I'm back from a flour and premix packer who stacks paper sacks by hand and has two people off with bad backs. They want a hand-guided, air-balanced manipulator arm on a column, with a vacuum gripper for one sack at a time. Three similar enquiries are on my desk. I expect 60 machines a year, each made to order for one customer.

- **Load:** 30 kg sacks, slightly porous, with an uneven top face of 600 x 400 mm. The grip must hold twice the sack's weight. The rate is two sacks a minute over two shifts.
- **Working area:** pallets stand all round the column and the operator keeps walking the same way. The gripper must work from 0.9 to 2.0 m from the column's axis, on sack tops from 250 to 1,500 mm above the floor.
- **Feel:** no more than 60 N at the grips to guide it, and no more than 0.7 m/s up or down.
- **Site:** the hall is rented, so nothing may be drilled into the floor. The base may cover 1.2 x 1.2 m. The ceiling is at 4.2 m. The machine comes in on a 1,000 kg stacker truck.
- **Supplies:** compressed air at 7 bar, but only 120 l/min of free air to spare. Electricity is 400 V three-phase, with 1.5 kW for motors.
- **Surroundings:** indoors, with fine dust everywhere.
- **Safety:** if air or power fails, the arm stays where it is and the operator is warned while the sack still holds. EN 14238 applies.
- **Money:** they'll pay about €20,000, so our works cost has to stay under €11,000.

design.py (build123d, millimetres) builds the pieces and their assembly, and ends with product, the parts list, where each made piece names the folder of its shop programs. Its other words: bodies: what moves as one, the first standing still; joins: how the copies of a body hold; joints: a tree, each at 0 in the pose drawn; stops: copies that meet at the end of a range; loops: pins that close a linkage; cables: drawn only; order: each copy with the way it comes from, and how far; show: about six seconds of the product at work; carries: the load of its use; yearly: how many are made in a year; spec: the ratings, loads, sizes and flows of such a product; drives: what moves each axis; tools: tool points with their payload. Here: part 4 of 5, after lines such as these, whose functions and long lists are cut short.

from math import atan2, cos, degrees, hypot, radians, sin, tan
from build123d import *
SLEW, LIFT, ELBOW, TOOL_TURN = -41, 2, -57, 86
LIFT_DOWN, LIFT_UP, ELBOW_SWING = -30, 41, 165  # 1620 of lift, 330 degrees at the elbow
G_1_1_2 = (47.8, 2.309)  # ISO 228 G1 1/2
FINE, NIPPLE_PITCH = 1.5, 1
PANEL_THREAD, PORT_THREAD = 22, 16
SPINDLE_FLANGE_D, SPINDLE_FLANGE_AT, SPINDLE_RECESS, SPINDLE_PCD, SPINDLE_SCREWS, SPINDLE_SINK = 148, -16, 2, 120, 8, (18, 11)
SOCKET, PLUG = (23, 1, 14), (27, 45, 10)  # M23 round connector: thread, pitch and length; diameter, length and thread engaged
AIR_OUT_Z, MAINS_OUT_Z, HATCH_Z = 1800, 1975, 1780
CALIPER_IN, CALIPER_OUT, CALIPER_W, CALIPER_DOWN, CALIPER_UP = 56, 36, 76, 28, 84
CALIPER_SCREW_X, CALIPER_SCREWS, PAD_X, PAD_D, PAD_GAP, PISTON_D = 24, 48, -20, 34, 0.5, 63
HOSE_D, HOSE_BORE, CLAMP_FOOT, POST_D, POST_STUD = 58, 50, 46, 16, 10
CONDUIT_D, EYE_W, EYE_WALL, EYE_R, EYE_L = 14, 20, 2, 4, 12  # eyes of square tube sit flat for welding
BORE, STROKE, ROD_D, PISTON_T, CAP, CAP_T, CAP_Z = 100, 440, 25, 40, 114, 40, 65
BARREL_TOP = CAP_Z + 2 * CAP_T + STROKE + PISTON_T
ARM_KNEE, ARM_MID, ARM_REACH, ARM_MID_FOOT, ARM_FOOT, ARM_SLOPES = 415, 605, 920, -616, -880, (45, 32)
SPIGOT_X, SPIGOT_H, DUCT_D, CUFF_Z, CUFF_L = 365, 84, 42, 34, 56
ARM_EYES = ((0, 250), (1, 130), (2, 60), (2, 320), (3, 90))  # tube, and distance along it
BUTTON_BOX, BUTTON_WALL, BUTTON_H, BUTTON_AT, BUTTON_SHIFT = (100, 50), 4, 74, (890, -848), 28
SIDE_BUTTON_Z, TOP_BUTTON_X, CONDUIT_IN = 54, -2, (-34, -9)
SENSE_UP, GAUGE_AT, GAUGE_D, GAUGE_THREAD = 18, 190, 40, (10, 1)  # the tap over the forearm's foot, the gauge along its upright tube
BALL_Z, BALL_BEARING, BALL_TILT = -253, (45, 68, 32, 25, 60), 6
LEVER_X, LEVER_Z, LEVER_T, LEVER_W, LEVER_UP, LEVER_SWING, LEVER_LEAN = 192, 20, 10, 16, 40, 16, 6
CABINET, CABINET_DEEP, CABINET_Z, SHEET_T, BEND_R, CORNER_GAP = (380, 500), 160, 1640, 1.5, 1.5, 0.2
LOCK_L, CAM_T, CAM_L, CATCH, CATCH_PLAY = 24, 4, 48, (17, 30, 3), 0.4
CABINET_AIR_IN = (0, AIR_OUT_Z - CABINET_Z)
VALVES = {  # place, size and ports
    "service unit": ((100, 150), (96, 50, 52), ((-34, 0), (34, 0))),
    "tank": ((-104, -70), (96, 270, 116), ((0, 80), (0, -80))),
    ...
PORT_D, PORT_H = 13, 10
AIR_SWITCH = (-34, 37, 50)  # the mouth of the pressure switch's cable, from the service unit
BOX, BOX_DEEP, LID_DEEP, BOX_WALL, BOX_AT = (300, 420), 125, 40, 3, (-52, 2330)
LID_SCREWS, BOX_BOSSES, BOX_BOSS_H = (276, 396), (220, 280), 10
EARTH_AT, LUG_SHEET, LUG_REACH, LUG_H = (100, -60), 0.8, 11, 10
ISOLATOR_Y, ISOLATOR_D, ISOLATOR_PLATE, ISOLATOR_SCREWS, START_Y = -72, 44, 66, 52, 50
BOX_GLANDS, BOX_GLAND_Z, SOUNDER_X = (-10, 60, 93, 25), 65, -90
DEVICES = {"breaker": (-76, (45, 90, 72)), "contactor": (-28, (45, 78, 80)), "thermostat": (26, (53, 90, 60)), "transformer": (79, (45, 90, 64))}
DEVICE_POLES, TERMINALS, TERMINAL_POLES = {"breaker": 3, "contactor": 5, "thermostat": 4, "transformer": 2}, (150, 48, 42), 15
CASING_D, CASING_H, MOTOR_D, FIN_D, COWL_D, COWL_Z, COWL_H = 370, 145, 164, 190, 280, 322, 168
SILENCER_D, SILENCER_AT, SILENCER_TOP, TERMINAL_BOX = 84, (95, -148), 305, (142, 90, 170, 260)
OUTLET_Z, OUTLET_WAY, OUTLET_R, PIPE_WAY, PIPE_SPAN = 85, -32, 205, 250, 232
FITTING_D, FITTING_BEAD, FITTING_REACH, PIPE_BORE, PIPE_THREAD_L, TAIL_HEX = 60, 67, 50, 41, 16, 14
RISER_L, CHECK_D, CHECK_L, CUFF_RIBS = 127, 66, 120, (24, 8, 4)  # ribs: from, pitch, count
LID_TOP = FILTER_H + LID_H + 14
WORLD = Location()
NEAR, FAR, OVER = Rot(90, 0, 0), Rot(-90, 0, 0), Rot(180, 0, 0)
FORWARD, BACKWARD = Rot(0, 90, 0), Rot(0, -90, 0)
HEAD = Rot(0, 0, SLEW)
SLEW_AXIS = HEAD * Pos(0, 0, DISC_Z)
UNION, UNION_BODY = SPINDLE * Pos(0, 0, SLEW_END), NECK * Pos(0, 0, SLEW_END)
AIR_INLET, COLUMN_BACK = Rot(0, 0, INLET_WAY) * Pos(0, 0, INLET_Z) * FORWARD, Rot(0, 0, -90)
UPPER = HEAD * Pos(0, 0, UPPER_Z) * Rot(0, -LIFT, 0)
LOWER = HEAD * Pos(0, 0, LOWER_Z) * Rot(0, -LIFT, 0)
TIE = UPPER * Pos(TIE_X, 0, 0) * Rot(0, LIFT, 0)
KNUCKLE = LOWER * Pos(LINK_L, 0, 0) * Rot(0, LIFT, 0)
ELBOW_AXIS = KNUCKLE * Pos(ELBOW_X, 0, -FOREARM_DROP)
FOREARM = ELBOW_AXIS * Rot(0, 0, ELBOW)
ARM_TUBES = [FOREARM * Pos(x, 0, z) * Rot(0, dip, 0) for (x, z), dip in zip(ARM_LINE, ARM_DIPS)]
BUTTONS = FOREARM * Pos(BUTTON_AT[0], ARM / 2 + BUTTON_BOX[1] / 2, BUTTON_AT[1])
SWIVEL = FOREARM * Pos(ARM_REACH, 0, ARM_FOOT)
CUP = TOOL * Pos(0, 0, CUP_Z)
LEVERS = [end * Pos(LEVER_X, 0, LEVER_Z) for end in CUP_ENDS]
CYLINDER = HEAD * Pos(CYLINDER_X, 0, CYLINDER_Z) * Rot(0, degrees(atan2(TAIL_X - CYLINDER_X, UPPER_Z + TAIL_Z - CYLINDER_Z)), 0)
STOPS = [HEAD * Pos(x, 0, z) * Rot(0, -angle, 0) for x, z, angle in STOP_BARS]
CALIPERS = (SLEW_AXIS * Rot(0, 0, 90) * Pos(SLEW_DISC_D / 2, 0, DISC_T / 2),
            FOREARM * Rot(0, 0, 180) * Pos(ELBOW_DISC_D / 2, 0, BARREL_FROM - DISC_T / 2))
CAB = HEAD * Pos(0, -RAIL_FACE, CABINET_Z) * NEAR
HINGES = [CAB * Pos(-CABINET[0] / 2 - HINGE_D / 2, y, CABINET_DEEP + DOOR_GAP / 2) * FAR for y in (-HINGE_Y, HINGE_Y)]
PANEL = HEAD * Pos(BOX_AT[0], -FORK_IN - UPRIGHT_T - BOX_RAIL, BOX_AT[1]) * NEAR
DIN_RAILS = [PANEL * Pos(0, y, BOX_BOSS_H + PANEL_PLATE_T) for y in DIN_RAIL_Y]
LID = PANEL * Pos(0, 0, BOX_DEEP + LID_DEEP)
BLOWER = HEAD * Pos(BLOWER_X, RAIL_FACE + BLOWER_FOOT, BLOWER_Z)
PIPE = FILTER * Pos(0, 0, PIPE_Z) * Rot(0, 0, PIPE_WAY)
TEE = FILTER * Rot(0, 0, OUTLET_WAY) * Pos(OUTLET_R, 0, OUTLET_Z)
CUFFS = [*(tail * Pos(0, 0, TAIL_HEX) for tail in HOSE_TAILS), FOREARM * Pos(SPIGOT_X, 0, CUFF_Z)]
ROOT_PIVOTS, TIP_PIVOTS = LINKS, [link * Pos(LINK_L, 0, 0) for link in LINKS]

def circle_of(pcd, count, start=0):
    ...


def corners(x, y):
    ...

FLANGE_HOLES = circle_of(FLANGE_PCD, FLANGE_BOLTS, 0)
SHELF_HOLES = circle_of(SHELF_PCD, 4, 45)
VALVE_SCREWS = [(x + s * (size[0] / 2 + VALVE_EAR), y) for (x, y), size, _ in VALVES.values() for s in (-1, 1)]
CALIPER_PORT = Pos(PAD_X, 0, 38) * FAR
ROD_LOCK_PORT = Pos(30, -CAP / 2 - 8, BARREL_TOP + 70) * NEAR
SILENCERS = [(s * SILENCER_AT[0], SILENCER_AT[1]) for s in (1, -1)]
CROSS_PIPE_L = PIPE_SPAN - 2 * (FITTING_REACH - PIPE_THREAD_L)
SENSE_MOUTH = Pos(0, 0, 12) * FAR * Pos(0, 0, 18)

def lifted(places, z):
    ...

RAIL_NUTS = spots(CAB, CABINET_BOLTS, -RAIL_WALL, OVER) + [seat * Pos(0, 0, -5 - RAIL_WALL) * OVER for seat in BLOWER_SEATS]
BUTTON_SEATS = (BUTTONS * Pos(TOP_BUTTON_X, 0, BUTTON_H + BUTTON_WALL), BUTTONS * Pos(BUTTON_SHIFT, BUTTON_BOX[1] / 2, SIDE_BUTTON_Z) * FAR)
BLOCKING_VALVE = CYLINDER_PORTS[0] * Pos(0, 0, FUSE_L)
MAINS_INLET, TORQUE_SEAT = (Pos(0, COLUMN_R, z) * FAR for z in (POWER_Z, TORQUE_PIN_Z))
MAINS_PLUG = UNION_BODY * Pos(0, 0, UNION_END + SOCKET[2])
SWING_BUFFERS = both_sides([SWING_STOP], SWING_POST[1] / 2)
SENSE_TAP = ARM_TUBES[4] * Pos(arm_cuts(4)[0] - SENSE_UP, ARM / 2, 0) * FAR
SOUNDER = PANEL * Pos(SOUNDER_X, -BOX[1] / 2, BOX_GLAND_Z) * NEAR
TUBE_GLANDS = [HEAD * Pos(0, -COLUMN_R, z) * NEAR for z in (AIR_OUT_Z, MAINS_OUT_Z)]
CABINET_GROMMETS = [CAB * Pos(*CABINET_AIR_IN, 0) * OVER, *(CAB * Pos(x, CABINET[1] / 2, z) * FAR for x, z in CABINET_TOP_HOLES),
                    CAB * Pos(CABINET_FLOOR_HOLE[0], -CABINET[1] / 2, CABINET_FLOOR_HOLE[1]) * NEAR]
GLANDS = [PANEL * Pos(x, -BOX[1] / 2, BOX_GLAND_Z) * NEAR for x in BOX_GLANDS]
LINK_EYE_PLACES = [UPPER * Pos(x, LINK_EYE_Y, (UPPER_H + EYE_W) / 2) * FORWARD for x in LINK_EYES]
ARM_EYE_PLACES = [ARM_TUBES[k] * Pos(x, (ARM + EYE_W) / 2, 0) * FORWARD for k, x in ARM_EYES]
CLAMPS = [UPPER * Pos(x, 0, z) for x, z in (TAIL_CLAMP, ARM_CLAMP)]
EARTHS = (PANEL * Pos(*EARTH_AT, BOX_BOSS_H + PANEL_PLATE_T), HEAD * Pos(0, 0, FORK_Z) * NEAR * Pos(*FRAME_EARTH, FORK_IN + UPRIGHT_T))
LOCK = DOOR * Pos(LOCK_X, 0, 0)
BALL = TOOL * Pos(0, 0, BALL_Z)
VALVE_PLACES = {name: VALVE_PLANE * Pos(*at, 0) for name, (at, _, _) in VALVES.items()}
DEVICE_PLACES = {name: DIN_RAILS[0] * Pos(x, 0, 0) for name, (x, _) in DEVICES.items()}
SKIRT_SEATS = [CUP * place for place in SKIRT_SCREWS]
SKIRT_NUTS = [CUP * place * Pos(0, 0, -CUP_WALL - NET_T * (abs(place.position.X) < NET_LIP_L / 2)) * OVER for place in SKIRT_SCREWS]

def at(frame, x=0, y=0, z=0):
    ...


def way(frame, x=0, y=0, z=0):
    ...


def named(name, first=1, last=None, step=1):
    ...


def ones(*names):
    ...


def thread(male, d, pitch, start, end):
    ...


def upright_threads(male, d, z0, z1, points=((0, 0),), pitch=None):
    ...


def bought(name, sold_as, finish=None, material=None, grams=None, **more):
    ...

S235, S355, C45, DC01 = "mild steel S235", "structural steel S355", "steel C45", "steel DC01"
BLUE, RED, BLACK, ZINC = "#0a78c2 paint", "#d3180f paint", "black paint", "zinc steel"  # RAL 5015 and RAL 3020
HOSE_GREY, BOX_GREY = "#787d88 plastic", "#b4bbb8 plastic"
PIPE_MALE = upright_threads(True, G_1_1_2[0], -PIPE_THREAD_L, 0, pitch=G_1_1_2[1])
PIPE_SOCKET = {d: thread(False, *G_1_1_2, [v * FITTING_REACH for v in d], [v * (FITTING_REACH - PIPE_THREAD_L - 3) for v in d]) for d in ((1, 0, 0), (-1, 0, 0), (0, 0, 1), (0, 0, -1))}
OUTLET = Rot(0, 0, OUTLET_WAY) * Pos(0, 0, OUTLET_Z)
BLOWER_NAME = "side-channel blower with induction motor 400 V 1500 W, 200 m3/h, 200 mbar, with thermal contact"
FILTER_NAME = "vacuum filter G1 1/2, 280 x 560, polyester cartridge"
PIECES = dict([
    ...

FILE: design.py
    bought("Button head", "latching push-button valve 3/2, M22x1.5, 10 bar", "#c8281e plastic", "PA6", 12),
    bought("Sense elbow", "push-in swivel elbow M5, tube 4", "nickel", "brass", 8, threads=upright_threads(True, 5, -4, 0)),
    bought("Vacuum gauge", "vacuum gauge 40, 0 to 250 mbar, red under 130, M10x1", "black plastic", "steel", 70, threads=upright_threads(True, GAUGE_THREAD[0], -8, 0, pitch=GAUGE_THREAD[1])),
    bought("Bellows", "rubber bellows, cuffs 90, three folds", "black rubber", "rubber NBR", 260),
    bought("Bellows clamp", "worm-drive hose clamp 90-110", "#33352f paint", "stainless steel 304", 35),
    bought("Hose clamp", "worm-drive hose clamp 50-70", "stainless steel", "stainless steel 304", 25),
    bought("Grip", "rubber hand grip 20 x 132", "black rubber", "rubber", 35), bought("Lever pin", "clevis pin 6 x 24, grooved", ZINC, "steel", 6),
    bought("Hinge pin", "weld-on hinge 10 x 60, grooved pin", BLUE, S235, 24), bought("Hinge socket", "weld-on hinge 10 x 60, grooved pin", BLUE, S235, 16),
    bought("Lock housing", "quarter-turn cabinet lock M22x1.5", "black plastic", "zinc", 45, threads=upright_threads(True, PANEL_THREAD, -LOCK_L, 0, pitch=FINE)),
    bought("Lock knob", "quarter-turn cabinet lock M22x1.5", "black plastic", "zinc", 35, threads=upright_threads(False, 5, -LOCK_L - 0.2, 12 - LOCK_L)),
    bought("Lock cam", "quarter-turn cabinet lock M22x1.5", ZINC, "steel", 30), bought("Panel nut", "panel nut M22x1.5", ZINC, "steel", 10, threads=upright_threads(False, PANEL_THREAD, 0, 5, pitch=FINE)),
    bought("Standoff", "spacer 16 x 8.4 x 6", ZINC, "steel", 7),
    bought("Door seal", "sponge-rubber angle seal, 4 mm over the edge, cut to a frame and glued", "black rubber", "rubber", 35),
    bought("Exhaust filter", "enclosure exhaust filter 106 x 106, IP54, for an opening of 92 x 92", "grey plastic", "PA6 V0", 90),
    bought("Service unit", "shut-off valve and filter-regulator G3/8, 40 um, 10 bar, with gauge and pressure switch 24 V, opens under 6 bar", "dark grey plastic", "aluminium", 780),
    bought("Air tank", "air reservoir 1.5 l, 11 bar, with check valve", "aluminium", "aluminium", 1100), bought("Manifold", "air manifold, 6 ports, 10 bar", "aluminium", "aluminium", 230),
    bought("Regulator", "precision pressure regulator G1/4, 0 to 7 bar, with gauge", "grey paint", "aluminium", 320),
    bought("Pilot valve", "air-piloted valve 3/2 G1/8, 10 bar", "aluminium", "aluminium", 190), bought("Booster", "piloted booster regulator G1/2, 10 bar", "grey paint", "aluminium", 520),
    bought("Diaphragm valve", "vacuum diaphragm pilot valve 3/2, adjustable, on at 130 mbar and off at 100", "aluminium", "aluminium", 200),
    bought("Throttle", "throttle valve G1/4, 10 bar, with lock nut", "aluminium", "aluminium", 70),
    bought("Threshold valve", "pressure sequence valve 3/2 G1/8, 10 bar, vents under 5.8 bar", "aluminium", "aluminium", 150),
    bought("Delay valve", "pneumatic time-delay valve 3/2 G1/8, 10 bar, opens after 3 s, vents at once", "aluminium", "aluminium", 150),
    bought("Solenoid valve", "solenoid valve 3/2 G1/8, 10 bar, coil 24 V 5 W, vents without current", "black plastic", "aluminium", 210),
    bought("Panel box", "enclosure 300 x 420 x 125, IP65, drilled to order", BOX_GREY, "PC V0", 1300,
           threads=upright_threads(False, 5, BOX_DEEP, BOX_DEEP - 18, corners(*LID_SCREWS)) + upright_threads(False, 4, BOX_BOSS_H, 1, corners(*BOX_BOSSES))
           + [thread(False, PORT_THREAD, FINE, (x, -BOX[1] / 2, BOX_GLAND_Z), (x, 8 - BOX[1] / 2, BOX_GLAND_Z)) for x in BOX_GLANDS]),
    bought("Panel lid", "clear enclosure lid 300 x 420 x 40, drilled to order", "clear", "PC V0", 650),
    bought("DIN rail", "top-hat rail EN 60715, 35 x 7.5 x 230", ZINC, "steel", 80),
    bought("Motor breaker", "motor circuit breaker 400 V, 2.5 to 4 A, rail clip", "light grey plastic", "PA6 V0", 300),
    bought("Contactor", "contactor 400 V 9 A, coil 24 V, with holding contact, rail clip", "dark grey plastic", "PA6 V0", 330),
    bought("Thermostat", "thermostat relay 24 V for the blower's thermal contact, rail clip", "white plastic", "PA6 V0", 200),
    bought("Transformer", "control transformer 400 V to 24 V, 25 VA, short-circuit proof, rail clip", "grey plastic", "PA6 V0", 550),
    bought("Terminals", "terminal strip 15 x 2.5 mm2 with earth terminals and fuse, rail clip", "grey plastic", "PA6 V0", 170),
    bought("Isolator", "emergency-off isolator switch, 3 poles, 400 V 16 A", "#e8b821 plastic", "PA6 V0", 140),
    bought("Isolator knob", "emergency-off isolator switch, 3 poles, 400 V 16 A", "#c8281e plastic", "PA6 V0", 25),
    bought("Start button", "lit push-button switch 22 mm, 24 V, lamp 1 W", "#e8b821 plastic", "PC", 35, threads=upright_threads(True, PANEL_THREAD, -14, 0, pitch=FINE)),
    bought("Sounder", "power-failure buzzer 22 mm, 24 V 1 W, sounds 10 s from its own capacitor", "black plastic", "PA6 V0", 35, threads=upright_threads(True, PANEL_THREAD, -14, 0, pitch=FINE)),
    bought("Blower", BLOWER_NAME, BLUE, "aluminium", 17000, threads=upright_threads(False, G_1_1_2[0], SILENCER_TOP, SILENCER_TOP - PIPE_THREAD_L - 4, SILENCERS, G_1_1_2[1])),
    bought("Impeller", BLOWER_NAME, "aluminium", "aluminium", 4500), bought("Exhaust silencer", "blower silencer G1 1/2", BLACK, "steel", 450, threads=PIPE_MALE),
    bought("Filter can", FILTER_NAME, "chrome", "stainless steel 304", 3400,
           threads=upright_threads(False, 8, 0, 16, SHELF_HOLES) + [thread(True, *G_1_1_2, at(OUTLET, OUTLET_R - FITTING_REACH + PIPE_THREAD_L), at(OUTLET, OUTLET_R - FITTING_REACH - 4))]),
    bought("Filter cartridge", FILTER_NAME, "white plastic", "PET", 700),
    bought("Filter lid", FILTER_NAME, "#22241f paint", "steel", 900, threads=upright_threads(False, G_1_1_2[0], LID_TOP, LID_TOP - PIPE_THREAD_L - 4, pitch=G_1_1_2[1])),
    bought("Filter latch", FILTER_NAME, "#22241f paint", "steel", 60),
    *(bought(name, f"barrel nipple 1 1/2 x {length}", BLUE, "steel", round(4 * length),
             threads=upright_threads(True, G_1_1_2[0], 0, PIPE_THREAD_L + 2, pitch=G_1_1_2[1]) + upright_threads(True, G_1_1_2[0], length, length - PIPE_THREAD_L - 2, pitch=G_1_1_2[1]))
      for name, length in (("Riser", RISER_L), ("Cross pipe", CROSS_PIPE_L))),
    bought("Pipe elbow", "malleable elbow G1 1/2", BLUE, "cast iron", 520, threads=[PIPE_SOCKET[1, 0, 0], PIPE_SOCKET[0, 0, -1]]),
    bought("Pipe tee", "malleable tee G1 1/2", BLUE, "cast iron", 680, threads=[PIPE_SOCKET[-1, 0, 0], PIPE_SOCKET[0, 0, 1], PIPE_SOCKET[0, 0, -1]]),
    bought("Non-return valve", "flap non-return valve G1 1/2 for vacuum", BLUE, "aluminium", 480,
           threads=[thread(False, *G_1_1_2, (0, 0, z), (0, 0, z + s * (PIPE_THREAD_L + 3))) for z, s in ((0, 1), (CHECK_L, -1))]),
    bought("Relief valve", "vacuum relief valve G1 1/2, 200 mbar", "aluminium", "aluminium", 260, threads=PIPE_MALE),
    bought("Hose tail", "hose tail G1 1/2 x 50", BLUE, "aluminium", 160, threads=PIPE_MALE), bought("Hose cuff", "suction hose cuff 50", HOSE_GREY, "rubber", 45),
])

SKIRT_SCREW_NAMES = named("Skirt screw", 1, 8) + named("Skirt end screw", 1, 2)
BODIES = {
    "base": ones("Ballast plate"),
    "head": [*ones(
        "Slew spindle", "Slew shield", "Slew nut", "Union stem", "Hatch", "Head tube", "Fork base", "Fork cover", "Fork web", "Cylinder bracket", "Caliper bracket", "Filter post", "Filter shelf", "Shelf rib", "Caliper",
        "Cylinder pin", "Cabinet", "Door catch", "Back plate", "Service unit", "Air tank", "Manifold", "Booster", "Diaphragm valve", "Threshold valve", "Delay valve", "Solenoid valve", "Panel box", "Panel plate",
        "Motor breaker", "Contactor", "Thermostat", "Transformer", "Terminals", "Panel lid", "Isolator", "Isolator knob", "Start button", "Sounder", "Earth nut", "Blower", "Exhaust silencer",
        "Non-return valve", "Filter can", "Filter cartridge", "Filter lid", "Cross pipe", "Pipe tee", "Relief valve"),
        *(c for name, count in (
            ("Slew cone", 2), ("Spindle screw", SPINDLE_SCREWS), ("Cover screw", 2), ("Upright", 2), ("Stop bar", 2), ("Buffer nut", 2), ("Lift buffer", 2), ("Stop screw", 8), ("Cylinder lug", 2), ("Rail", 5),
            ("Panel rail", 2), ("Washer M8", 2), ("Bolt M8x25", 2), ("Bolt M8x20", 4), ("Pivot inner ring", 4), ("Root sleeve", 2), ("Pivot spacer", 2), ("Root bush", 2), ("Root pin", 2), ("End washer", 4),
            ("Pin screw", 4), ("Cabinet grommet", 6), ("Hinge pin", 2), ("Hinge clip", 2), ("Standoff", 4), ("Regulator", 2), ("Pilot valve", 2), ("Throttle", 2), ("Valve screw", len(VALVE_SCREWS)),
            ("Washer M6", 4), ("Panel screw", 4), ("Gland", 6), ("DIN rail", 2), ("Bolt M8x30", 4), ("Rail nut", 8), ("Hatch screw", 2), ("Earth lock washer", 2), ("Earth lug", 2), ("Earth screw", 2),
            ("Isolator screw", 4), ("Nut M4", 8), ("Rail screw", 4), ("Screw M4x10", 4), ("Lid screw", 4), ("Filter latch", 2), ("Riser", 2), ("Pipe elbow", 2), ("Hose tail", 3), ("Hose cuff", 3),
            ("Hose clamp", 3)) for c in named(name, 1, count)),
        *named("Washer M8", 5, 16), *named("Bolt M8x25", 5, 8), *named("End washer", 9, 10), *named("Pin screw", 9, 10), "Panel nut-2", "Panel nut-5"],
    "upper link": [*ones("Upper link", "Root boss", "Tip boss", "Tie boss", "Tail post", "Arm post", "Upper plug"), "Striker-2", "Cylinder pin-2", *named("End washer", 11, 12), *named("Pin screw", 11, 12),
                   *(c for name in ("Tail plate", "Pipe clamp", "Conduit eye", "Pivot outer ring", "Tie bush", "Eye spacer") for c in named(name, 1, 2)), *named("Pivot outer ring", 5, 6)],
    "lower link": ["Lower link-1", "Striker-1", "Root boss-2", "Tip boss-2", "Tie boss-2", *named("Lower plug", 1, 2), *named("Pivot outer ring", 3, 4), *named("Pivot outer ring", 7, 8), *named("Tie bush", 3, 4)],
    "tie": [*named("Tie pin", 1, 3), *named("Tie plate", 1, 2), *named("Washer M10", 1, 6), *named("Tie bolt", 1, 6)],
    "barrel": ones("Cylinder barrel", "Flow fuse", "Blocking valve", "Breather"),
    "rod": ones("Cylinder rod", "Rod nut", "Rod eye"),
    "elbow head": [*ones("Elbow front", "Elbow deck", "Elbow floor", "Swing lug", "Elbow housing", "Elbow disc", "Elbow cap", "Grease nipple", "Elbow seal"), *named("Elbow disc screw", 1, 6),
                   *named("Cap screw", 1, 3), *named("Pivot spacer", 3, 4), *(c for name in ("Elbow cheek", "Elbow cup", "Tip sleeve", "Tip bush", "Tip pin") for c in named(name, 1, 2)),
                   *(c for name in ("Pivot inner ring", "End washer", "Pin screw") for c in named(name, 5, 8))],
    "forearm": [*ones("Elbow nut", "Elbow spindle", "Elbow saddle", "Saddle lug", "Forearm root", "Forearm knee", "Forearm drop", "Forearm crank", "Forearm foot", "Forearm cap",
                      "Forearm end", "Swivel nipple", "Hose spigot", "Button box", "Button top", "Swivel housing", "Swivel seal", "Swivel spacer", "Set screw", "Lock screw", "Box grommet",
                      "Sense elbow", "Vacuum gauge"),
                *(c for name in ("Elbow cone", "Swing buffer", "Button valve", "Button head", "Swivel outer ring") for c in named(name, 1, 2)), *named("Conduit eye", 3, 7),
                "Caliper-2", *named("Panel nut", 3, 4), *named("Washer M8", 3, 4), *named("Bolt M8x25", 3, 4), "Hose cuff-4", "Hose clamp-4"],
    "wrist": [*ones("Swivel spindle", "Swivel shim", "Ball inner", "Bellows"), *named("Bellows clamp", 1, 2), *named("Swivel inner ring", 1, 2), *named("Retaining ring", 1, 2)],
    "cup": [*ones("Ball outer", "Ball spacer", "Tool flange", "Flange gasket", "Cup top", "Cup wall", "Skirt", "Net"), *named("Flange screw", 1, 6), *named("Lever lug", 1, 4),
            *(c for name in ("Handle half", "Grip post", "Grip", "Lever pin", "Lever clip") for c in named(name, 1, 2)),
            *(c for name in ("Washer M5", "Skirt nut") for c in named(name, 1, 10)), *SKIRT_SCREW_NAMES],
    **{f"vent lever {k}": [f"{name}-{k}" for name in ("Lever", "Lever rod", "Flap", "Flap pad")] for k in (1, 2)},
    "slew pad": ["Caliper piston-1"], "elbow pad": ["Caliper piston-2"], "impeller": ["Impeller-1"],
    "door": [*ones("Door", "Door seal", "Exhaust filter", "Rating plate", "Lock housing", "Panel nut"), *named("Hinge socket", 1, 2)],
    "lock": ones("Lock knob", "Lock cam", "Cam screw"),
}


def joined(how, one, *others):
    return [[other, one, how] for other in others]


def paired(how, firsts, seconds):
    return [[a, b, how] for a, b in zip(firsts, seconds)]


ARM_PIECES = ones("Forearm root", "Forearm knee", "Forearm drop", "Forearm crank", "Forearm foot")
# Welds are MAG fillets; the forearm's and the cup's are continuous and airtight. Cabinet and door are welded shut at their corners.
# The screws of spindle, pivots, stops, discs, calipers, swivel and tool flange go in with medium threadlocker, and pipe threads with sealant.
JOINS = [
    *joined("weld", "Foot-1", "Column-1", *named("Brace", 1, 4)), *joined("weld", "Column-1", "Flange-1", *named("Brace", 1, 4)),
    ["Flange-2", "Neck-1", "weld"],
    *joined("weld", "Head tube-1", "Cylinder bracket-1", "Caliper bracket-1", "Fork base-1", *named("Rail", 1, 5)),
    *(join for name in ones("Fork base", "Fork web") for join in joined("weld", name, *named("Upright", 1, 2))),
    *joined("weld", "Cylinder bracket-1", *named("Cylinder lug", 1, 2)), *joined("weld", "Upright-1", *named("Panel rail", 1, 2)),
    *joined("weld", "Filter post-1", "Rail-5", "Filter shelf-1", "Shelf rib-1"), *joined("weld", "Filter shelf-1", "Shelf rib-1"),
    *joined("weld", "Upper link-1", *ones("Root boss", "Tip boss", "Tie boss", "Tail post", "Arm post"), *named("Tail plate", 1, 2), *named("Conduit eye", 1, 2)),
    *joined("weld", "Lower link-1", "Root boss-2", "Tip boss-2", "Tie boss-2", "Striker-1"), ["Striker-2", "Upper link-1", "weld"],
    ["Swing lug-1", "Elbow floor-1", "weld"], ["Saddle lug-1", "Elbow saddle-1", "weld"],
    *(join for cheek in named("Elbow cheek", 1, 2) for join in joined("weld", cheek, *ones("Elbow front", "Elbow deck", "Elbow floor"))), *joined("weld", "Elbow housing-1", "Elbow deck-1", "Elbow floor-1"),
    *paired("weld", ARM_PIECES, ARM_PIECES[1:]), *joined("weld", "Forearm root-1", *ones("Forearm cap", "Elbow saddle", "Elbow spindle", "Hose spigot")), *joined("weld", "Elbow saddle-1", "Elbow spindle-1"),
    *joined("weld", "Forearm end-1", "Forearm foot-1", "Swivel nipple-1"), *joined("weld", "Button box-1", "Forearm foot-1", "Forearm crank-1", "Button top-1"),
    *paired("weld", named("Conduit eye", 3, 7), [ARM_PIECES[k] for k, _ in ARM_EYES]),
    *joined("weld", "Cup top-1", *(c for name, count in (("Cup wall", 1), ("Handle half", 2), ("Grip post", 2), ("Lever lug", 4)) for c in named(name, 1, count))),
    ["Handle half-1", "Handle half-2", "weld"],
    *paired("weld", named("Lever rod", 1, 2), named("Lever", 1, 2)), *paired("weld", named("Flap", 1, 2), named("Lever", 1, 2)), *paired("glue", named("Flap pad", 1, 2), named("Flap", 1, 2)),
    *joined("weld", "Cabinet-1", "Door catch-1", *named("Hinge pin", 1, 2)), *joined("weld", "Door-1", *named("Hinge socket", 1, 2)), ["Rating plate-1", "Door-1", "glue"], ["Door seal-1", "Door-1", "glue"], ["Exhaust filter-1", "Door-1", "glue"],
    *joined("press", "Neck-1", "Slew seal-1", *named("Slew cup", 1, 2)), *joined("press", "Elbow housing-1", "Elbow seal-1", *named("Elbow cup", 1, 2)),
    *joined("press", "Swivel housing-1", "Swivel seal-1", *named("Swivel outer ring", 1, 2)), *joined("press", "Swivel spindle-1", *named("Swivel inner ring", 1, 2)), ["Ball outer-1", "Tool flange-1", "press"],
    *paired("press", named("Pivot outer ring", 1, 8), [f"{name}-{k}" for name in ("Root boss", "Tip boss") for k in (1, 1, 2, 2)]),
    *paired("press", named("Tie bush", 1, 4), [f"Tie boss-{k}" for k in (1, 1, 2, 2)]),
    ["Upper plug-1", "Upper link-1", "press"], *joined("press", "Lower link-1", *named("Lower plug", 1, 2)), *paired("press", named("Grip", 1, 2), named("Grip post", 1, 2)),
    # A cuff is the end of its hose; cuffs and bellows are pushed on and squeezed by their bands
    *paired("press", named("Hose cuff", 1, 4), [*named("Hose tail", 1, 3), "Hose spigot-1"]), *paired("clamp", named("Hose clamp", 1, 4), named("Hose cuff", 1, 4)),
    *paired("press", named("Button head", 1, 2), named("Button valve", 1, 2)),
    *joined("press", "Bellows-1", "Swivel spindle-1", "Tool flange-1"), *joined("clamp", "Bellows-1", *named("Bellows clamp", 1, 2)),
    *joined("clamp", "DIN rail-1", *ones("Motor breaker", "Contactor", "Thermostat", "Transformer")), ["Terminals-1", "DIN rail-2", "clamp"],  # by their own spring clips
]

UP, DOWN, BACK = [0, 0, 1], [0, 0, -1], [0, 1, 0]
ACROSS, AHEAD = way(HEAD, y=1), way(HEAD, x=1)
RAISES = way(HEAD, y=-1)


def hinge(name, on, moves, frame, axis, **more):
    return {"name": name, "type": "hinge", "on": on, "moves": moves, "at": at(frame), "axis": axis, **more}


# Slew, elbow and tool are steered by hand; the calipers park the first two.
JOINTS = [
    hinge("slew", "base", "head", SLEW_AXIS, UP, holds_by="hand"),
    hinge("lift", "head", "upper link", UPPER, RAISES, range=[LIFT_DOWN - LIFT, LIFT_UP - LIFT]),
    hinge("elbow", "elbow head", "forearm", ELBOW_AXIS, UP, range=[-ELBOW_SWING - ELBOW, ELBOW_SWING - ELBOW], holds_by="hand"),
    hinge("tool", "forearm", "wrist", SWIVEL, UP, holds_by="hand"),
    # The spherical bearing is the joint, and the bellows only bends with it
    {"name": "cup", "type": "ball", "on": "wrist", "moves": "cup", "at": at(BALL), "axis": UP, "range": [-BALL_TILT, BALL_TILT], "flexes": "Bellows-1", "slack": True, "holds_by": "hand"},
    hinge("lower link", "head", "lower link", LOWER, RAISES),
    hinge("level", "upper link", "elbow head", TIP_PIVOTS[0], RAISES),
    hinge("tie", "upper link", "tie", TIE, RAISES),
    hinge("cylinder foot", "head", "barrel", CYLINDER, RAISES),
    {"name": "stroke", "type": "slide", "on": "barrel", "moves": "rod", "at": at(CYLINDER, z=BARREL_TOP), "axis": way(CYLINDER, z=1)},
    *(hinge(f"vent {k}", "cup", f"vent lever {k}", lever, way(lever, y=1), range=[0, LEVER_SWING], holds_by="hand") for k, lever in enumerate(LEVERS, 1)),
    *({"name": f"{name} brake", "type": "slide", "on": on, "moves": f"{name} pad", "at": at(frame, PAD_X), "axis": DOWN, "range": [0, PAD_GAP]}
      for name, on, frame in (("slew", "head", CALIPERS[0]), ("elbow", "forearm", CALIPERS[1]))),
    hinge("impeller", "head", "impeller", BLOWER * Pos(0, 0, COWL_Z), UP),
    hinge("door", "head", "door", HINGES[0], DOWN, range=[0, 170], after={"lock": 90}, holds_by="hand"),
    hinge("lock", "door", "lock", LOCK, way(LOCK, z=1), range=[0, 90], holds_by="hand"),
]
JOINTS.sort(key=lambda joint: list(BODIES).index(joint["moves"]))


def put(names, direction=None, travel=0):
    return {"put": [names] if isinstance(names, str) else names, **({"from": direction, "travel": travel} if direction else {})}


def each(names, frames, travel):
    """One step a copy, along the z axis of its own frame."""
    return [put(name, way(frame, z=1), travel) for name, frame in zip(names, frames)]


def sideways(name, first, travel, then, far):
    """In from the side, then onto its seat."""
    return {"put": [name], "path": [[travel * v for v in first], [far * v for v in then]]}


def group(name, *steps):
    return {"group": name, "steps": list(steps)}


def pivot_bearings(k, sleeve_name):
    """The bearings of the k-th main pivot go into its boss, with the sleeve between them."""
    return [put([f"Pivot inner ring-{2 * k}", f"Pivot outer ring-{2 * k}"], ACROSS, 20), put(sleeve_name, RAISES, 140),
            put([f"Pivot inner ring-{2 * k - 1}", f"Pivot outer ring-{2 * k - 1}"], RAISES, 20)]


def pin_ends(first, last):
    return [put(named(name, first + k, last, 2), side, 30) for k, side in enumerate((RAISES, ACROSS)) for name in ("End washer", "Pin screw")]


def rail_nuts(first):
    """Four nuts, each held in from its rail's open end."""
    return [sideways(f"Rail nut-{k}", way(RAIL_NUTS[k - 1], z=1), 16, BEHIND if k < first + 2 else AHEAD, 45) for k in range(first, first + 4)]


OUT, BEHIND, ARM_OUT, ARM_RIGHT = RAISES, way(HEAD, x=-1), way(FOREARM, x=1), way(FOREARM, y=1)
ORDER = [
    put("Ballast plate-1"),
    group("column", put("Foot-1"), put("Column-1", UP, 20), *(put(f"Brace-{k + 1}", way(Rot(0, 0, 45 + 90 * k), x=1, z=1), 40) for k in range(4)), put("Flange-1", UP, 20)),
    put("@column", UP, 50), put(named("Washer M20", 1, 4), UP, 20), put(named("Foot bolt", 1, 4), UP, 75), put("Mains inlet-1", BACK, 20),
    # The slew bearing is built and set on the bench: each cup is pressed home alone, the spindle slides through the cones, and the nut stands free under the neck.
    group("neck", put("Neck-1"), put("Flange-2", DOWN, 40), put("Slew cup-1", UP, 40), put("Slew cup-2", DOWN, 35), put("Slew cone-1", UP, 40), put("Slew seal-1", UP, 15),
          put("Slew disc-1", UP, 15), put(named("Slew disc screw", 1, 6), UP, 25), put("Grease nipple-2", BACK, 15)),
    group("head", put("Cylinder bracket-1"), put([*named("Cylinder lug", 1, 2), "Head tube-1"], UP, 20), put("Caliper bracket-1", ACROSS, 30),
          put("Fork base-1", UP, 20), put(named("Upright", 1, 2), UP, 20), put("Fork web-1", AHEAD, 20), put(named("Rail", 1, 2), OUT, 20), put(named("Rail", 3, 5), ACROSS, 20), put(named("Panel rail", 1, 2), OUT, 20),
          put("Filter post-1", BEHIND, 80), put("Filter shelf-1", ACROSS, 80), put("Shelf rib-1", DOWN, 20),
          put("Slew spindle-1", DOWN, 20), put(named("Spindle screw", 1, SPINDLE_SCREWS), DOWN, 55), put("@neck", DOWN, 215),
          put("Slew cone-2", DOWN, 50), put("Slew shield-1", DOWN, 30), put("Slew nut-1", DOWN, 30), put(["Union stem-1", "Union rotor-1"], DOWN, 25)),
    put("@head", UP, 180),
    *(sideways(f"{name}-{first + k}", side, travel, way(WORLD, *spot), 300)
      for name, first, side, travel in (("Washer M12", 1, UP, 20), ("Flange bolt", 1, UP, 55), ("Washer M12", 7, DOWN, 25), ("Flange nut", 1, DOWN, 25)) for k, spot in enumerate(FLANGE_HOLES)),
    group("torque screw", put("Torque screw-1"), put("Torque nut-1", [0, -1, 0], 60)), put("@torque screw", BACK, 55),
    put("Air inlet-1", way(AIR_INLET, z=1), 55), sideways("Mains plug-1", DOWN, 35, BACK, 120), put("Hatch-2", BACK, 20), put(named("Hatch screw", 3, 4), BACK, 12),
    put(named("Gland", 5, 6), OUT, 15), put("Hatch-1", BEHIND, 20), put(named("Hatch screw", 1, 2), BEHIND, 12), put("Fork cover-1", BEHIND, 170), put(named("Cover screw", 1, 2), UP, 15),
    put(["Caliper-1", "Caliper piston-1"], ACROSS, 90), put(named("Washer M8", 1, 2), UP, 15), put(named("Bolt M8x25", 1, 2), UP, 30),
    *(step for k, stop, side in zip((1, 2), STOPS, (AHEAD, BEHIND)) for step in (
        group(f"stop {k}", put(f"Lift buffer-{k}"), put(f"Stop bar-{k}", way(stop, z=-1), 40), put(f"Buffer nut-{k}", way(stop, z=-1), 15)), put(f"@stop {k}", side, 100))),
    put(["Stop screw-1", "Stop screw-2", "Stop screw-5", "Stop screw-6"], OUT, 35), put(["Stop screw-3", "Stop screw-4", "Stop screw-7", "Stop screw-8"], ACROSS, 35),
    group("lower link", put("Lower link-1"), put(["Root boss-2", "Tip boss-2", "Tie boss-2"], OUT, 110), put("Striker-1", way(LOWER, z=-1), 20), put("Lower plug-1", way(LOWER, x=1), 20), put("Lower plug-2", way(LOWER, x=-1), 20),
          *pivot_bearings(2, "Root sleeve-2"), *pivot_bearings(4, "Tip sleeve-2"), put("Tie bush-3", OUT, 25), put("Tie bush-4", ACROSS, 25)),
    group("upper link", put("Upper link-1"), put(ones("Root boss", "Tip boss", "Tie boss"), OUT, 110), put("Tail plate-1", OUT, 20), put("Tail plate-2", ACROSS, 20), put("Striker-2", way(UPPER, z=-1), 20),
          put([*ones("Tail post", "Arm post"), *named("Conduit eye", 1, 2)], way(UPPER, z=1), 20), put("Upper plug-1", way(UPPER, x=1), 20), put(named("Pipe clamp", 1, 2), way(UPPER, z=1), 20),
          *pivot_bearings(1, "Root sleeve-1"), *pivot_bearings(3, "Tip sleeve-1"), put("Tie bush-1", OUT, 25), put("Tie bush-2", ACROSS, 25)),
    put(named("Pivot spacer", 1, 2), OUT, 15), put("@lower link", AHEAD, 220), put("Root bush-2", OUT, 25), put("Root pin-2", OUT, 190),
    put("@upper link", UP, 130), put("Root bush-1", OUT, 25), put("Root pin-1", OUT, 190), *pin_ends(1, 4),
    put(named("Tie pin", 1, 2), OUT, 150), put("Tie plate-2", ACROSS, 20), put("Tie pin-3", OUT, 30), put("Tie plate-1", OUT, 20),
    *(put(named(name, 1 + k, 6, 2), side, 35) for k, side in enumerate((OUT, ACROSS)) for name in ("Washer M10", "Tie bolt")),
    group("elbow head", put("Elbow housing-1"), put("Elbow floor-1", DOWN, 110), put("Elbow deck-1", UP, 30), put("Elbow cheek-1", OUT, 20), put("Elbow cheek-2", ACROSS, 20), put("Elbow front-1", AHEAD, 20),
          put("Swing lug-1", DOWN, 20), put("Elbow cup-1", DOWN, 40), put("Elbow cup-2", UP, 140), put("Elbow cone-1", DOWN, 40), put("Elbow seal-1", DOWN, 20),
          put("Elbow disc-1", DOWN, 20), put(named("Elbow disc screw", 1, 6), DOWN, 20), put(named("Pivot spacer", 3, 4), OUT, 15)),
    put("@elbow head", AHEAD, 110), put(named("Tip bush", 1, 2), OUT, 20), put(named("Tip pin", 1, 2), OUT, 120), *pin_ends(5, 8),
    group("cylinder", put(["Cylinder barrel-1", "Cylinder rod-1"]), put("Rod nut-1", way(CYLINDER, z=1), 50), put("Rod eye-1", way(CYLINDER, z=1), 40), put(ones("Flow fuse", "Breather"), OUT, 20),
          put("Blocking valve-1", OUT, 20)),
    put("@cylinder", BEHIND, 150), put(named("Eye spacer", 1, 2), BEHIND, 70), put(named("Cylinder pin", 1, 2), OUT, 100), *pin_ends(9, 12),
    group("swivel end", put("Forearm end-1"), put("Swivel nipple-1", DOWN, 20)),
    group("forearm", put("Forearm root-1"), put("Forearm cap-1", way(FOREARM, x=-1), 20), put(ones("Elbow saddle", "Hose spigot"), UP, 20), put("Elbow spindle-1", UP, 100),
          *(put(name, way(frame, x=1), 40) for name, frame in zip(ARM_PIECES[1:], ARM_TUBES[1:])), put("@swivel end", DOWN, 20),
          put(["Button box-1", *named("Conduit eye", 3, 7)], ARM_RIGHT, 20), put("Button top-1", ARM_RIGHT, 60), put(ones("Saddle lug", "Box grommet"), UP, 15),
          *(put([f"Button valve-{k}", f"Button head-{k}"], way(seat, z=1), 40) for k, seat in enumerate(BUTTON_SEATS, 1)),
          put("Panel nut-3", DOWN, 90), sideways("Panel nut-4", way(FOREARM, y=-1), 30, DOWN, 90),
          *each(named("Swing buffer", 1, 2), SWING_BUFFERS, 15), put("Sense elbow-1", ARM_RIGHT, 60), put("Vacuum gauge-1", way(FOREARM, x=-1), 15)),
    put("@forearm", DOWN, 250), put("Elbow cone-2", UP, 140), put("Elbow nut-1", UP, 130),
    put("Elbow cap-1", UP, 20), put([*named("Cap screw", 1, 3), "Grease nipple-1"], UP, 20),
    put(["Caliper-2", "Caliper piston-2"], way(CALIPERS[1], x=1), 90), put(named("Washer M8", 3, 4), DOWN, 15), put(named("Bolt M8x25", 3, 4), DOWN, 30),
    group("swivel", put("Swivel housing-1"), put("Swivel seal-1", DOWN, 15), put("Swivel spindle-1", DOWN, 70), put(["Swivel inner ring-1", "Swivel outer ring-1"], UP, 75), put("Swivel spacer-1", UP, 70),
          put(["Swivel inner ring-2", "Swivel outer ring-2"], UP, 50), put("Swivel shim-1", UP, 45), put("Retaining ring-1", UP, 45), put("Set screw-1", ARM_OUT, 12),
          put("Bellows-1", DOWN, 190), put("Bellows clamp-1", UP, 120), put("Bellows clamp-2", DOWN, 50)),
    put("@swivel", DOWN, 30), put("Lock screw-1", way(FOREARM, x=-1), 10),
    group("tool flange", put("Tool flange-1"), put(["Ball inner-1", "Ball outer-1"], DOWN, 60), put("Ball spacer-1", DOWN, 30), put("Flange gasket-1", DOWN, 10)),
    *(group(f"lever {k}", put(f"Lever-{k}"), put(f"Lever rod-{k}", UP, 20), put(f"Flap-{k}", DOWN, 20), put(f"Flap pad-{k}", DOWN, 20)) for k in (1, 2)),
    group("cup", put("Cup top-1"), put("Cup wall-1", DOWN, 20), put("Handle half-1", way(CUP, x=1), 320), put("Handle half-2", way(CUP, x=-1), 320),
          put([*named("Grip post", 1, 2), *named("Lever lug", 1, 4)], UP, 20), put(named("Grip", 1, 2), UP, 140), put("@lever 1", UP, 50), put("@lever 2", UP, 50),
          *(step for k, lever in enumerate(LEVERS, 1) for step in (put(f"Lever pin-{k}", way(lever, y=-1), 30), put(f"Lever clip-{k}", way(lever, x=-1), 15))),
          put("@tool flange", UP, 20), put(named("Flange screw", 1, 6), UP, 20)),
    put("@cup", DOWN, 200), put("Retaining ring-2", DOWN, 180), put("Net-1", DOWN, 50), put("Skirt-1", DOWN, 60),
    *each(named("Washer M5", 1, 10), SKIRT_SEATS, 10), *each(SKIRT_SCREW_NAMES, SKIRT_SEATS, 20),
    *(sideways(name, way(seat, z=1), 16, DOWN, 120) for name, seat in zip(named("Skirt nut", 1, 10), SKIRT_NUTS)),
    group("valve plate", put("Back plate-1"), put([*ones("Service unit", "Air tank", "Manifold", "Booster", "Diaphragm valve", "Threshold valve", "Delay valve", "Solenoid valve"),
                                                   *(c for name in ("Regulator", "Pilot valve", "Throttle") for c in named(name, 1, 2))], OUT, 20),
          put(named("Valve screw", 1, len(VALVE_SCREWS)), OUT, 15)),
    group("cabinet", put("Cabinet-1"), put("Door catch-1", OUT, 20), put(named("Hinge pin", 1, 2), BEHIND, 20), *each(named("Cabinet grommet", 1, 6), CABINET_GROMMETS, 15)),
    put("@cabinet", OUT, 30), put(named("Standoff", 1, 4), OUT, 170), put("@valve plate", OUT, 170),
    put(named("Washer M8", 5, 8), OUT, 160), put(named("Bolt M8x30", 1, 4), OUT, 170), *rail_nuts(1),
    group("door", put("Door-1"), put(named("Hinge socket", 1, 2), BEHIND, 20), put("Door seal-1", ACROSS, 20), put("Exhaust filter-1", OUT, 30), put("Rating plate-1", OUT, 10), put(ones("Lock housing", "Lock knob"), OUT, 30), put("Panel nut-1", ACROSS, 30),
          put("Lock cam-1", ACROSS, 10), put("Cam screw-1", ACROSS, 15)),
    sideways("@door", UP, 36, OUT, 60), put(named("Hinge clip", 1, 2), BEHIND, 15),

    group("panel plate", put("Panel plate-1"), put(named("DIN rail", 1, 2), OUT, 10), put(named("Rail screw", 1, 4), OUT, 12), *(put(name, OUT, 15) for name in ones("Earth lock washer", "Earth lug", "Earth screw")),
          put(["Earth nut-1", *named("Nut M4", 1, 4)], ACROSS, 15), put(ones("Transformer", "Terminals"), BEHIND, 230),
          put("Thermostat-1", BEHIND, 200), put("Contactor-1", BEHIND, 150), put("Motor breaker-1", BEHIND, 100)),
    put("Panel box-1", OUT, 20), put(named("Washer M6", 1, 4), OUT, 130), put(named("Panel screw", 1, 4), OUT, 140), put(named("Gland", 1, 4), DOWN, 15),
    put("Sounder-1", DOWN, 40), sideways("Panel nut-5", UP, 35, OUT, 100),
    *(put(f"{name}-2", OUT, 15) for name in ("Earth lock washer", "Earth lug", "Earth screw")),
    put("@panel plate", OUT, 130), put(named("Screw M4x10", 1, 4), OUT, 130),
    group("lid", put("Panel lid-1"), put(ones("Isolator", "Isolator knob"), OUT, 60), put(named("Isolator screw", 1, 4), OUT, 15), put(named("Nut M4", 5, 8), ACROSS, 45), put("Start button-1", OUT, 50), put("Panel nut-2", ACROSS, 50)),
    put("@lid", OUT, 30), put(named("Lid screw", 1, 4), OUT, 60),
    group("blower", put(["Blower-1", "Impeller-1"]), put(["Exhaust silencer-1", "Riser-2"], UP, 220), put("Non-return valve-1", UP, 100),
          put("Hose tail-3", UP, 25), put("Hose cuff-3", UP, 60), put("Hose clamp-3", UP, 60)),
    put("@blower", ACROSS, 100), put(named("Washer M8", 9, 12), ACROSS, 15), put(named("Bolt M8x25", 5, 8), ACROSS, 30), *rail_nuts(5),
    group("filter", put([*ones("Filter can", "Filter cartridge", "Filter lid"), *named("Filter latch", 1, 2)]), put("Riser-1", UP, 25), put("Pipe elbow-1", UP, 25), put("Cross pipe-1", way(PIPE, x=1), 25),
          put("Pipe elbow-2", way(PIPE, x=1), 25), put("Pipe tee-1", way(TEE, x=1), 25), put("Relief valve-1", UP, 25), put(named("Hose tail", 1, 2), DOWN, 25),
          put(named("Hose cuff", 1, 2), DOWN, 60), put(named("Hose clamp", 1, 2), DOWN, 60)),
    put("@filter", UP, 400),
    *(sideways(f"{name}-{first + k}", DOWN, 25, way(HEAD, x, 30), 400) for name, first in (("Washer M8", 13), ("Bolt M8x20", 1)) for k, (x, _) in enumerate(SHELF_HOLES)),
    put("Hose cuff-4", UP, 60), put("Hose clamp-4", UP, 60),
]


def cable(d, finish, *points):
    """Points are (body, place) or (body, place, heading); without a heading the cable runs fair between its neighbours."""
    places = [Vector(*p[1]) for p in points]
    through = []
    for k, (body, place, *heading) in enumerate(points):
        before, after = places[k] - places[max(k - 1, 0)], places[min(k + 1, len(points) - 1)] - places[k]
        fair = sum((v.normalized() for v in (before, after) if v.length), Vector()).normalized()
        through.append([body, place, heading[0] if heading else [round(v, 4) for v in fair]])
    return {"d": d, "finish": finish, "through": through}


def along(body, frame, sense=1, z=0):
    """A cable passes along a frame's z axis."""
    return body, at(frame, z=z), way(frame, z=sense)


def free(body, frame, *points):
    return [(body, at(frame, *p)) for p in points]


def port(name, k):
    _, size, ports = VALVES[name]
    return VALVE_PLACES[name] * Pos(*ports[k], size[2] + PORT_H)


def terminal(name, k, row):
    """Screw terminal k of a device's upper (1) or lower (-1) row."""
    frame, (w, h, deep), poles = (DIN_RAILS[1], TERMINALS, TERMINAL_POLES) if name == "terminals" else (DEVICE_PLACES[name], DEVICES[name][1], DEVICE_POLES[name])
    return frame * Pos((k + 0.5) * w / poles - w / 2, row * 0.38 * h, 0.7 * deep)


def jumper(d, finish, start, end, frame, height):
    """An arch between two ports that face the door, with its crown at that height over the frame."""
    a, b = ((frame.inverse() * place).position for place in (start, end))
    return cable(d, finish, along("head", start), ("head", at(frame, (a.X + b.X) / 2, (a.Y + b.Y) / 2, height), way(frame, b.X - a.X, b.Y - a.Y)), along("head", end, -1))


def air(d, start, end, height):
    return jumper(d, AIR_BLUE, port(*start), port(*end), CAB, height)


def pilot(start, k, *via):
    """A pilot tube from the mouth of the conduit to a port in the cabinet."""
    return cable(4, BLACK_TUBE, along("head", CONDUIT_MOUTH * Pos(*CONDUIT_CORES[k], 0), -1), *free("head", CAB, *via), along("head", port(*start), -1))


def control(finish, start, end, height):
    return jumper(2, finish, terminal(*start), terminal(*end), PANEL, height)


def lead(finish, start, lid_part, *via, d=2.5):
    """A wire from a terminal to the back of a part in the lid or the floor."""
    return cable(d, finish, along("head", start), *free("head", PANEL, *via), along("head", lid_part))


AIR_BLUE, BLACK_TUBE, PHASES = "#3d8fd1 plastic", "black plastic", ("#6b4226 plastic", "black plastic", "grey plastic")
LIVE, RETURN = "red plastic", "#2a4fa8 plastic"
CONDUIT_MOUTH, CONDUIT_CORES = CABINET_GROMMETS[1] * Pos(0, 0, -12), circle_of(7, 4)
CONDUIT_END, BUTTON_BACKS = BUTTONS * Pos(*CONDUIT_IN, BUTTON_H - 20), lifted(BUTTON_SEATS, -30)
EARTH_WIRE, LUG_MOUTHS = "#8db52a plastic", [earth * Pos(LUG_REACH, 0, LUG_SHEET + LUG_H) for earth in EARTHS]
ISOLATOR_BACK, START_BACK = LID * Pos(0, ISOLATOR_Y, -52), LID * Pos(0, START_Y, -40)

# Supplies
#   400 V, 3 phases and earth, 3.5 A: mains inlet on the column - plug - slip ring - hollow spindle - terminals - isolator - motor breaker - contactor - white cable - blower, 1.5 kW, 3.4 A.
#     Earth: the inlet's shell earths the column; from the terminals, wires go to the panel plate, to the head's fork and, in its cable, to the blower.
#   24 V, 0.7 A, from the transformer behind the breaker: thermostat relay - start button, with the contactor's holding contact across it - contactor's coil.
#     The sounder's live feed passes the pressure switch on the service unit, by a third core of the black cable, which splits in the cabinet.
#     The button's lamp, the sounder and, by the black cable, the solenoid valve lie beside the coil. The blower's thermal contact reaches the relay in the white cable.
#     After a power cut, a trip or the isolator, nothing runs until the button is pressed.
#   Air, 7 bar: inlet under the flange - rotary union - hollow spindle - service unit - tank with check valve - manifold.
#     Lift: the regulators for the empty and the loaded arm - selector - booster - blocking valve - flow fuse - cylinder. The arm balances at 3.7 bar empty and 5.3 bar loaded.
#       The throttles on the booster's inlet and exhaust hold it to 0.6 m/s; the fuse, in the cylinder's own port, shuts if the tube bursts.
#     Sensing: the diaphragm valve reads the forearm's foot, next to the cup and ahead of hose and filter. The open cup gives 20 mbar there, and less with a dirty filter.
#       It selects the loaded balance at 130 mbar, when the cup holds 800 N or more, and nothing overrides it. One vent lever sets the sack down, still held; both let it go.
#     Stop: manifold - threshold valve - solenoid valve - upper button (the emergency stop) - lock valve, which keeps the blocking valve and the rod lock open.
#       The lock's air passes the delay valve: it opens 3 s after the blocking valve, when the cylinder carries the arm again, and shuts at once.
#       From the upper button the air goes on through the side button (the parking brake) to both calipers.
#       So that button, air under 5.8 bar or a dropped contactor cuts off the cylinder and brakes all three axes by springs. The button leaves the blower on, and the sack held.
#     The conduit holds four tubes: to the buttons, to the lock valve, to the calipers (with a tee at the elbow) and to the diaphragm valve.
#   Vacuum, 200 mbar: cup - swivel - forearm with gauge - long hose - filter - relief valve - short hose - non-return valve - blower - silencer.
#     If the blower stops, the valve keeps the 55 l of filter and hose as a reserve while the sounder warns.
# A cable of several cores ends on one of its terminals
CABLES = [
    # Suction hoses; their ribs are left off
    cable(HOSE_D, HOSE_GREY, along("head", CUFFS[0], z=CUFF_L), *free("head", HEAD, (-175, 95, 2600), (-340, 150, 2400), (-550, 90, 2520)), along("upper link", CLAMPS[0] * FORWARD),
          *free("upper link", UPPER, (-50, -45, 102), (340, -118, 30), (620, -85, 22), (880, -55, 66)), along("upper link", CLAMPS[1] * FORWARD),
          *free("elbow head", KNUCKLE, (150, 10, 365), (470, -20, 410), (545, -195, 325)), ("forearm", at(FOREARM, 400, 88, 340)), along("forearm", CUFFS[3], -1, CUFF_L)),
    cable(HOSE_D, HOSE_GREY, along("head", CUFFS[1], z=CUFF_L), along("head", CUFFS[2], -1, CUFF_L)),
    # Conduit with the pilot tubes, from the cabinet to the buttons
    cable(CONDUIT_D, BLACK_TUBE, along("head", CONDUIT_MOUTH), along("head", CABINET_GROMMETS[1], z=20), *free("head", HEAD, (-270, -190, 2080), (-420, -160, 2320), (-400, -110, 2530)),
          *free("upper link", UPPER, (-200, -20, 72), (100, 24, 98), (480, 20, 104)), *(along("upper link", eye) for eye in LINK_EYE_PLACES),
          *free("elbow head", KNUCKLE, (70, 22, 282), (168, 84, 206), (110, 116, 70), (-19, 122, -37), (-150, 130, -140), (-105, 112, -245)),
          *free("forearm", FOREARM, (-180, -135, -84), (-112, 30, -82), (20, 58, -50)), along("forearm", ARM_EYE_PLACES[0]), ("forearm", at(FOREARM, ARM_KNEE - 6, 45, -48)),
          along("forearm", ARM_EYE_PLACES[1]), *(along("forearm", eye) for eye in ARM_EYE_PLACES[2:]), ("forearm", at(FOREARM, 795, 48, -692)),
          along("forearm", CONDUIT_END, -1, 32), along("forearm", CONDUIT_END, -1)),
    # In the button box: air to the upper button and on to the side button, each one's signal back, and the sensing tube
    cable(4, BLACK_TUBE, along("forearm", CONDUIT_END * Pos(-3, 0, 0), -1), *free("forearm", BUTTONS, (-17, -3, 20)), along("forearm", BUTTON_BACKS[0] * Pos(6, 3, 0))),
    cable(4, BLACK_TUBE, along("forearm", CONDUIT_END * Pos(1, 3, 0), -1), *free("forearm", BUTTONS, (-30, 18, 3)), along("forearm", BUTTON_BACKS[0] * Pos(-3, 4, 0))),
    cable(4, BLACK_TUBE, along("forearm", BUTTON_BACKS[0] * Pos(0, -5, 0), -1), *free("forearm", BUTTONS, (-5, -9, 9), (17, -18, 4)), along("forearm", BUTTON_BACKS[1] * Pos(4, 0, 0))),
    cable(4, BLACK_TUBE, along("forearm", CONDUIT_END * Pos(2, -3, 0), -1), *free("forearm", BUTTONS, (-21, -11, 14), (7, -19, 5)), along("forearm", BUTTON_BACKS[1] * Pos(-4, 0, 0))),
    cable(4, BLACK_TUBE, along("forearm", CONDUIT_END * Pos(-2, -4, 0), -1), along("forearm", BUTTONS * Pos(-36, -13, 6), -1), along("forearm", SENSE_TAP * SENSE_MOUTH, -1)),
    cable(4, "grey plastic", along("forearm", CALIPERS[1] * CALIPER_PORT, z=CALIPER_W / 2 + PORT_H), *free("forearm", FOREARM, (-135, -125, 60), (-140, -135, -30), (-150, -85, -78))),
    # Air and mains through the column and the slew axis
    cable(9, BLACK_TUBE, along("base", MAINS_INLET, -1, -10), along("base", MAINS_PLUG, -1, PLUG[1] - PLUG[2])),
    cable(10, AIR_BLUE, along("head", UNION * Pos(0, 6, 0), -1), along("head", HEAD * Pos(0, -6, AIR_OUT_Z - 60)), along("head", TUBE_GLANDS[0], z=-10), along("head", CAB * Pos(*CABINET_AIR_IN, 80)),
          ("head", at(CAB, 31, 156, 115)), along("head", port("service unit", 0), -1)),
    cable(9, BLACK_TUBE, along("head", UNION * Pos(0, -6, 0), -1), along("head", HEAD * Pos(0, 6, MAINS_OUT_Z - 70)), along("head", TUBE_GLANDS[1], z=-10), along("head", TUBE_GLANDS[1], z=27),
          along("head", GLANDS[1], -1, 35), along("head", GLANDS[1], -1, -15), ("head", at(PANEL, 32, -143, 70)), along("head", terminal("terminals", 9, -1), -1)),
    cable(6, BLACK_TUBE, along("head", terminal("terminals", 6, -1)), ("head", at(PANEL, 4, -154, 82)), along("head", GLANDS[3], z=-15), along("head", GLANDS[3], z=35),
          along("head", CABINET_GROMMETS[4], -1, 15), along("head", CABINET_GROMMETS[4], -1, -15), *free("head", CAB, (-42, 170, 100), (-66, 122, 108)), along("head", port("solenoid", 3), -1)),
    cable(4, BLACK_TUBE, along("head", VALVE_PLACES["service unit"] * Pos(*AIR_SWITCH)), *free("head", CAB, (30, 215, 95), (-15, CABINET[1] / 2 - 15, 85))),
    cable(9, "#e4e2d8 plastic", along("head", terminal("terminals", 3, -1)), ("head", at(PANEL, -30, -144, 71)), along("head", GLANDS[0], z=-15), along("head", GLANDS[0], z=35),
          *free("head", HEAD, (-150, -240, 2000), (-340, -240, 1962), (-465, -125, 1945), (-490, 75, 1975), (-410, 275, 1830), (-370, 320, 1610)),
          along("head", BLOWER * Pos(0, 0, sum(TERMINAL_BOX[2:]) / 2) * BACKWARD, -1, TERMINAL_BOX[0] + 20)),
    # In the cabinet
    air(8, ("service unit", 1), ("tank", 0), 166), air(8, ("tank", 1), ("manifold", 0), 166), air(6, ("manifold", 1), ("empty regulator", 0), 112), air(6, ("manifold", 5), ("load regulator", 0), 112),
    air(8, ("manifold", 2), ("inlet throttle", 1), 112), air(8, ("inlet throttle", 0), ("booster", 0), 112), air(8, ("booster", 3), ("exhaust throttle", 0), 112),
    air(4, ("manifold", 4), ("diaphragm", 2), 132), air(4, ("diaphragm", 1), ("selector", 2), 88),
    air(4, ("empty regulator", 1), ("selector", 0), 86), air(4, ("load regulator", 1), ("selector", 3), 104), air(4, ("selector", 1), ("booster", 1), 150),
    air(6, ("manifold", 3), ("threshold", 0), 90), air(6, ("threshold", 1), ("solenoid", 0), 92), air(4, ("solenoid", 2), ("lock valve", 1), 82), air(4, ("lock valve", 2), ("delay", 0), 80),
    pilot(("solenoid", 1), 0, (-140, 165, 102)), pilot(("lock valve", 0), 1, (-142, 185, 80)),
    pilot(("diaphragm", 0), 3, (-140, 185, 118), (-90, 110, 152), (-10, -20, 160), (60, -150, 140)),
    cable(4, BLACK_TUBE, along("head", CONDUIT_MOUTH * Pos(*CONDUIT_CORES[2], 0), -1), *free("head", CAB, (-164, 140, 85), (-168, 0, 70), (-165, -170, 62), (-110, -222, 60)),
          along("head", CABINET_GROMMETS[5], z=-4), along("head", CABINET_GROMMETS[5], z=15),
          *free("head", HEAD, (-75, -160, 1290), (-135, -60, 1242), (-135, 90, 1230)), along("head", CALIPERS[0] * CALIPER_PORT, -1, CALIPER_W / 2 + PORT_H)),
    cable(10, BLACK_TUBE, along("head", port("booster", 2)), *free("head", CAB, (15, -100, 138), (-45, 130, 132)), along("head", CABINET_GROMMETS[2], z=-15), along("head", CABINET_GROMMETS[2], z=15),
          *free("head", HEAD, (-170, -170, 2020), (-310, -140, 2030)), along("barrel", BLOCKING_VALVE * Pos(0, 0, 32) * FAR, -1, 34)),
    cable(4, BLACK_TUBE, along("head", port("lock valve", 3)), along("head", CABINET_GROMMETS[3] * Pos(3, 0, -15)), along("head", CABINET_GROMMETS[3] * Pos(3, 0, 15)),
          *free("head", HEAD, (-120, -225, 1945), (-300, -230, 1915)), along("barrel", BLOCKING_VALVE, -1, 56 + PORT_H)),
    cable(4, BLACK_TUBE, along("head", port("delay", 1)), along("head", CABINET_GROMMETS[3] * Pos(-3, 0, -15)), along("head", CABINET_GROMMETS[3] * Pos(-3, 0, 15)),
          *free("head", HEAD, (-110, -160, 1955), (-280, -125, 1965)), along("barrel", CYLINDER * ROD_LOCK_PORT, -1)),
    # In the pump panel
    *(wire for k, colour in enumerate(PHASES) for wire in (
        lead(colour, terminal("terminals", 7 + k, 1), ISOLATOR_BACK * Pos(10 * k - 10, -10, 0)),
        lead(colour, terminal("breaker", k, 1), ISOLATOR_BACK * Pos(10 * k - 10, 10, 0), (15 * k - 88, 70, 122), (12 * k - 40, -25, 96)),
        jumper(2.5, colour, terminal("breaker", k, -1), terminal("contactor", k, 1), PANEL, 102 + 4 * k),
        jumper(2.5, colour, terminal("contactor", k, -1), terminal("terminals", 2 + k, 1), PANEL, 84))),
    *(wire for k, colour in enumerate((LIVE, RETURN)) for wire in (
        control("black plastic", ("breaker", k + 1, -1), ("transformer", k, 1), 116 + 6 * k), control(colour, ("transformer", k, -1), ("thermostat", k, -1), 84 + 6 * k),
        control("white plastic", ("thermostat", 2 + k, -1), ("terminals", 12 + k, 1), 84), control(colour, ("contactor", 4 - k, -1), ("terminals", 6 - k, 1), 88))),
    lead(RETURN, terminal("contactor", 3, -1), SOUNDER * Pos(-5, 0, -30), (-58, 10, 106), (-95, -110, 80), d=2), lead(LIVE, terminal("terminals", 0, -1), SOUNDER * Pos(5, 0, -30), d=2),
    control(LIVE, ("thermostat", 0, -1), ("thermostat", 2, 1), 100), control(LIVE, ("thermostat", 3, 1), ("contactor", 4, 1), 92),
    control(LIVE, ("contactor", 4, -1), ("contactor", 3, 1), 112), control(RETURN, ("contactor", 3, -1), ("thermostat", 1, -1), 88),
    *(lead(LIVE, terminal("contactor", 4 - k, 1), START_BACK * Pos(4 - 8 * k, 4, 0), (-8 - 9 * k, 102, 106), (2 - 9 * k, 68, 104), d=2) for k in (0, 1)),
    lead(RETURN, terminal("contactor", 3, -1), START_BACK * Pos(-3, -5, 0), d=2),
    jumper(2.5, EARTH_WIRE, terminal("terminals", 14, 1), LUG_MOUTHS[0], PANEL, 66),
    cable(4.5, EARTH_WIRE, along("head", terminal("terminals", 14, -1)), ("head", at(PANEL, 82, -160, 68)), along("head", GLANDS[2], z=-15), along("head", GLANDS[2], z=25), along("head", LUG_MOUTHS[1], -1)),
]

PULL = 3.1416 / 4 * (BORE ** 2 - ROD_D ** 2) * 0.1  # N a bar
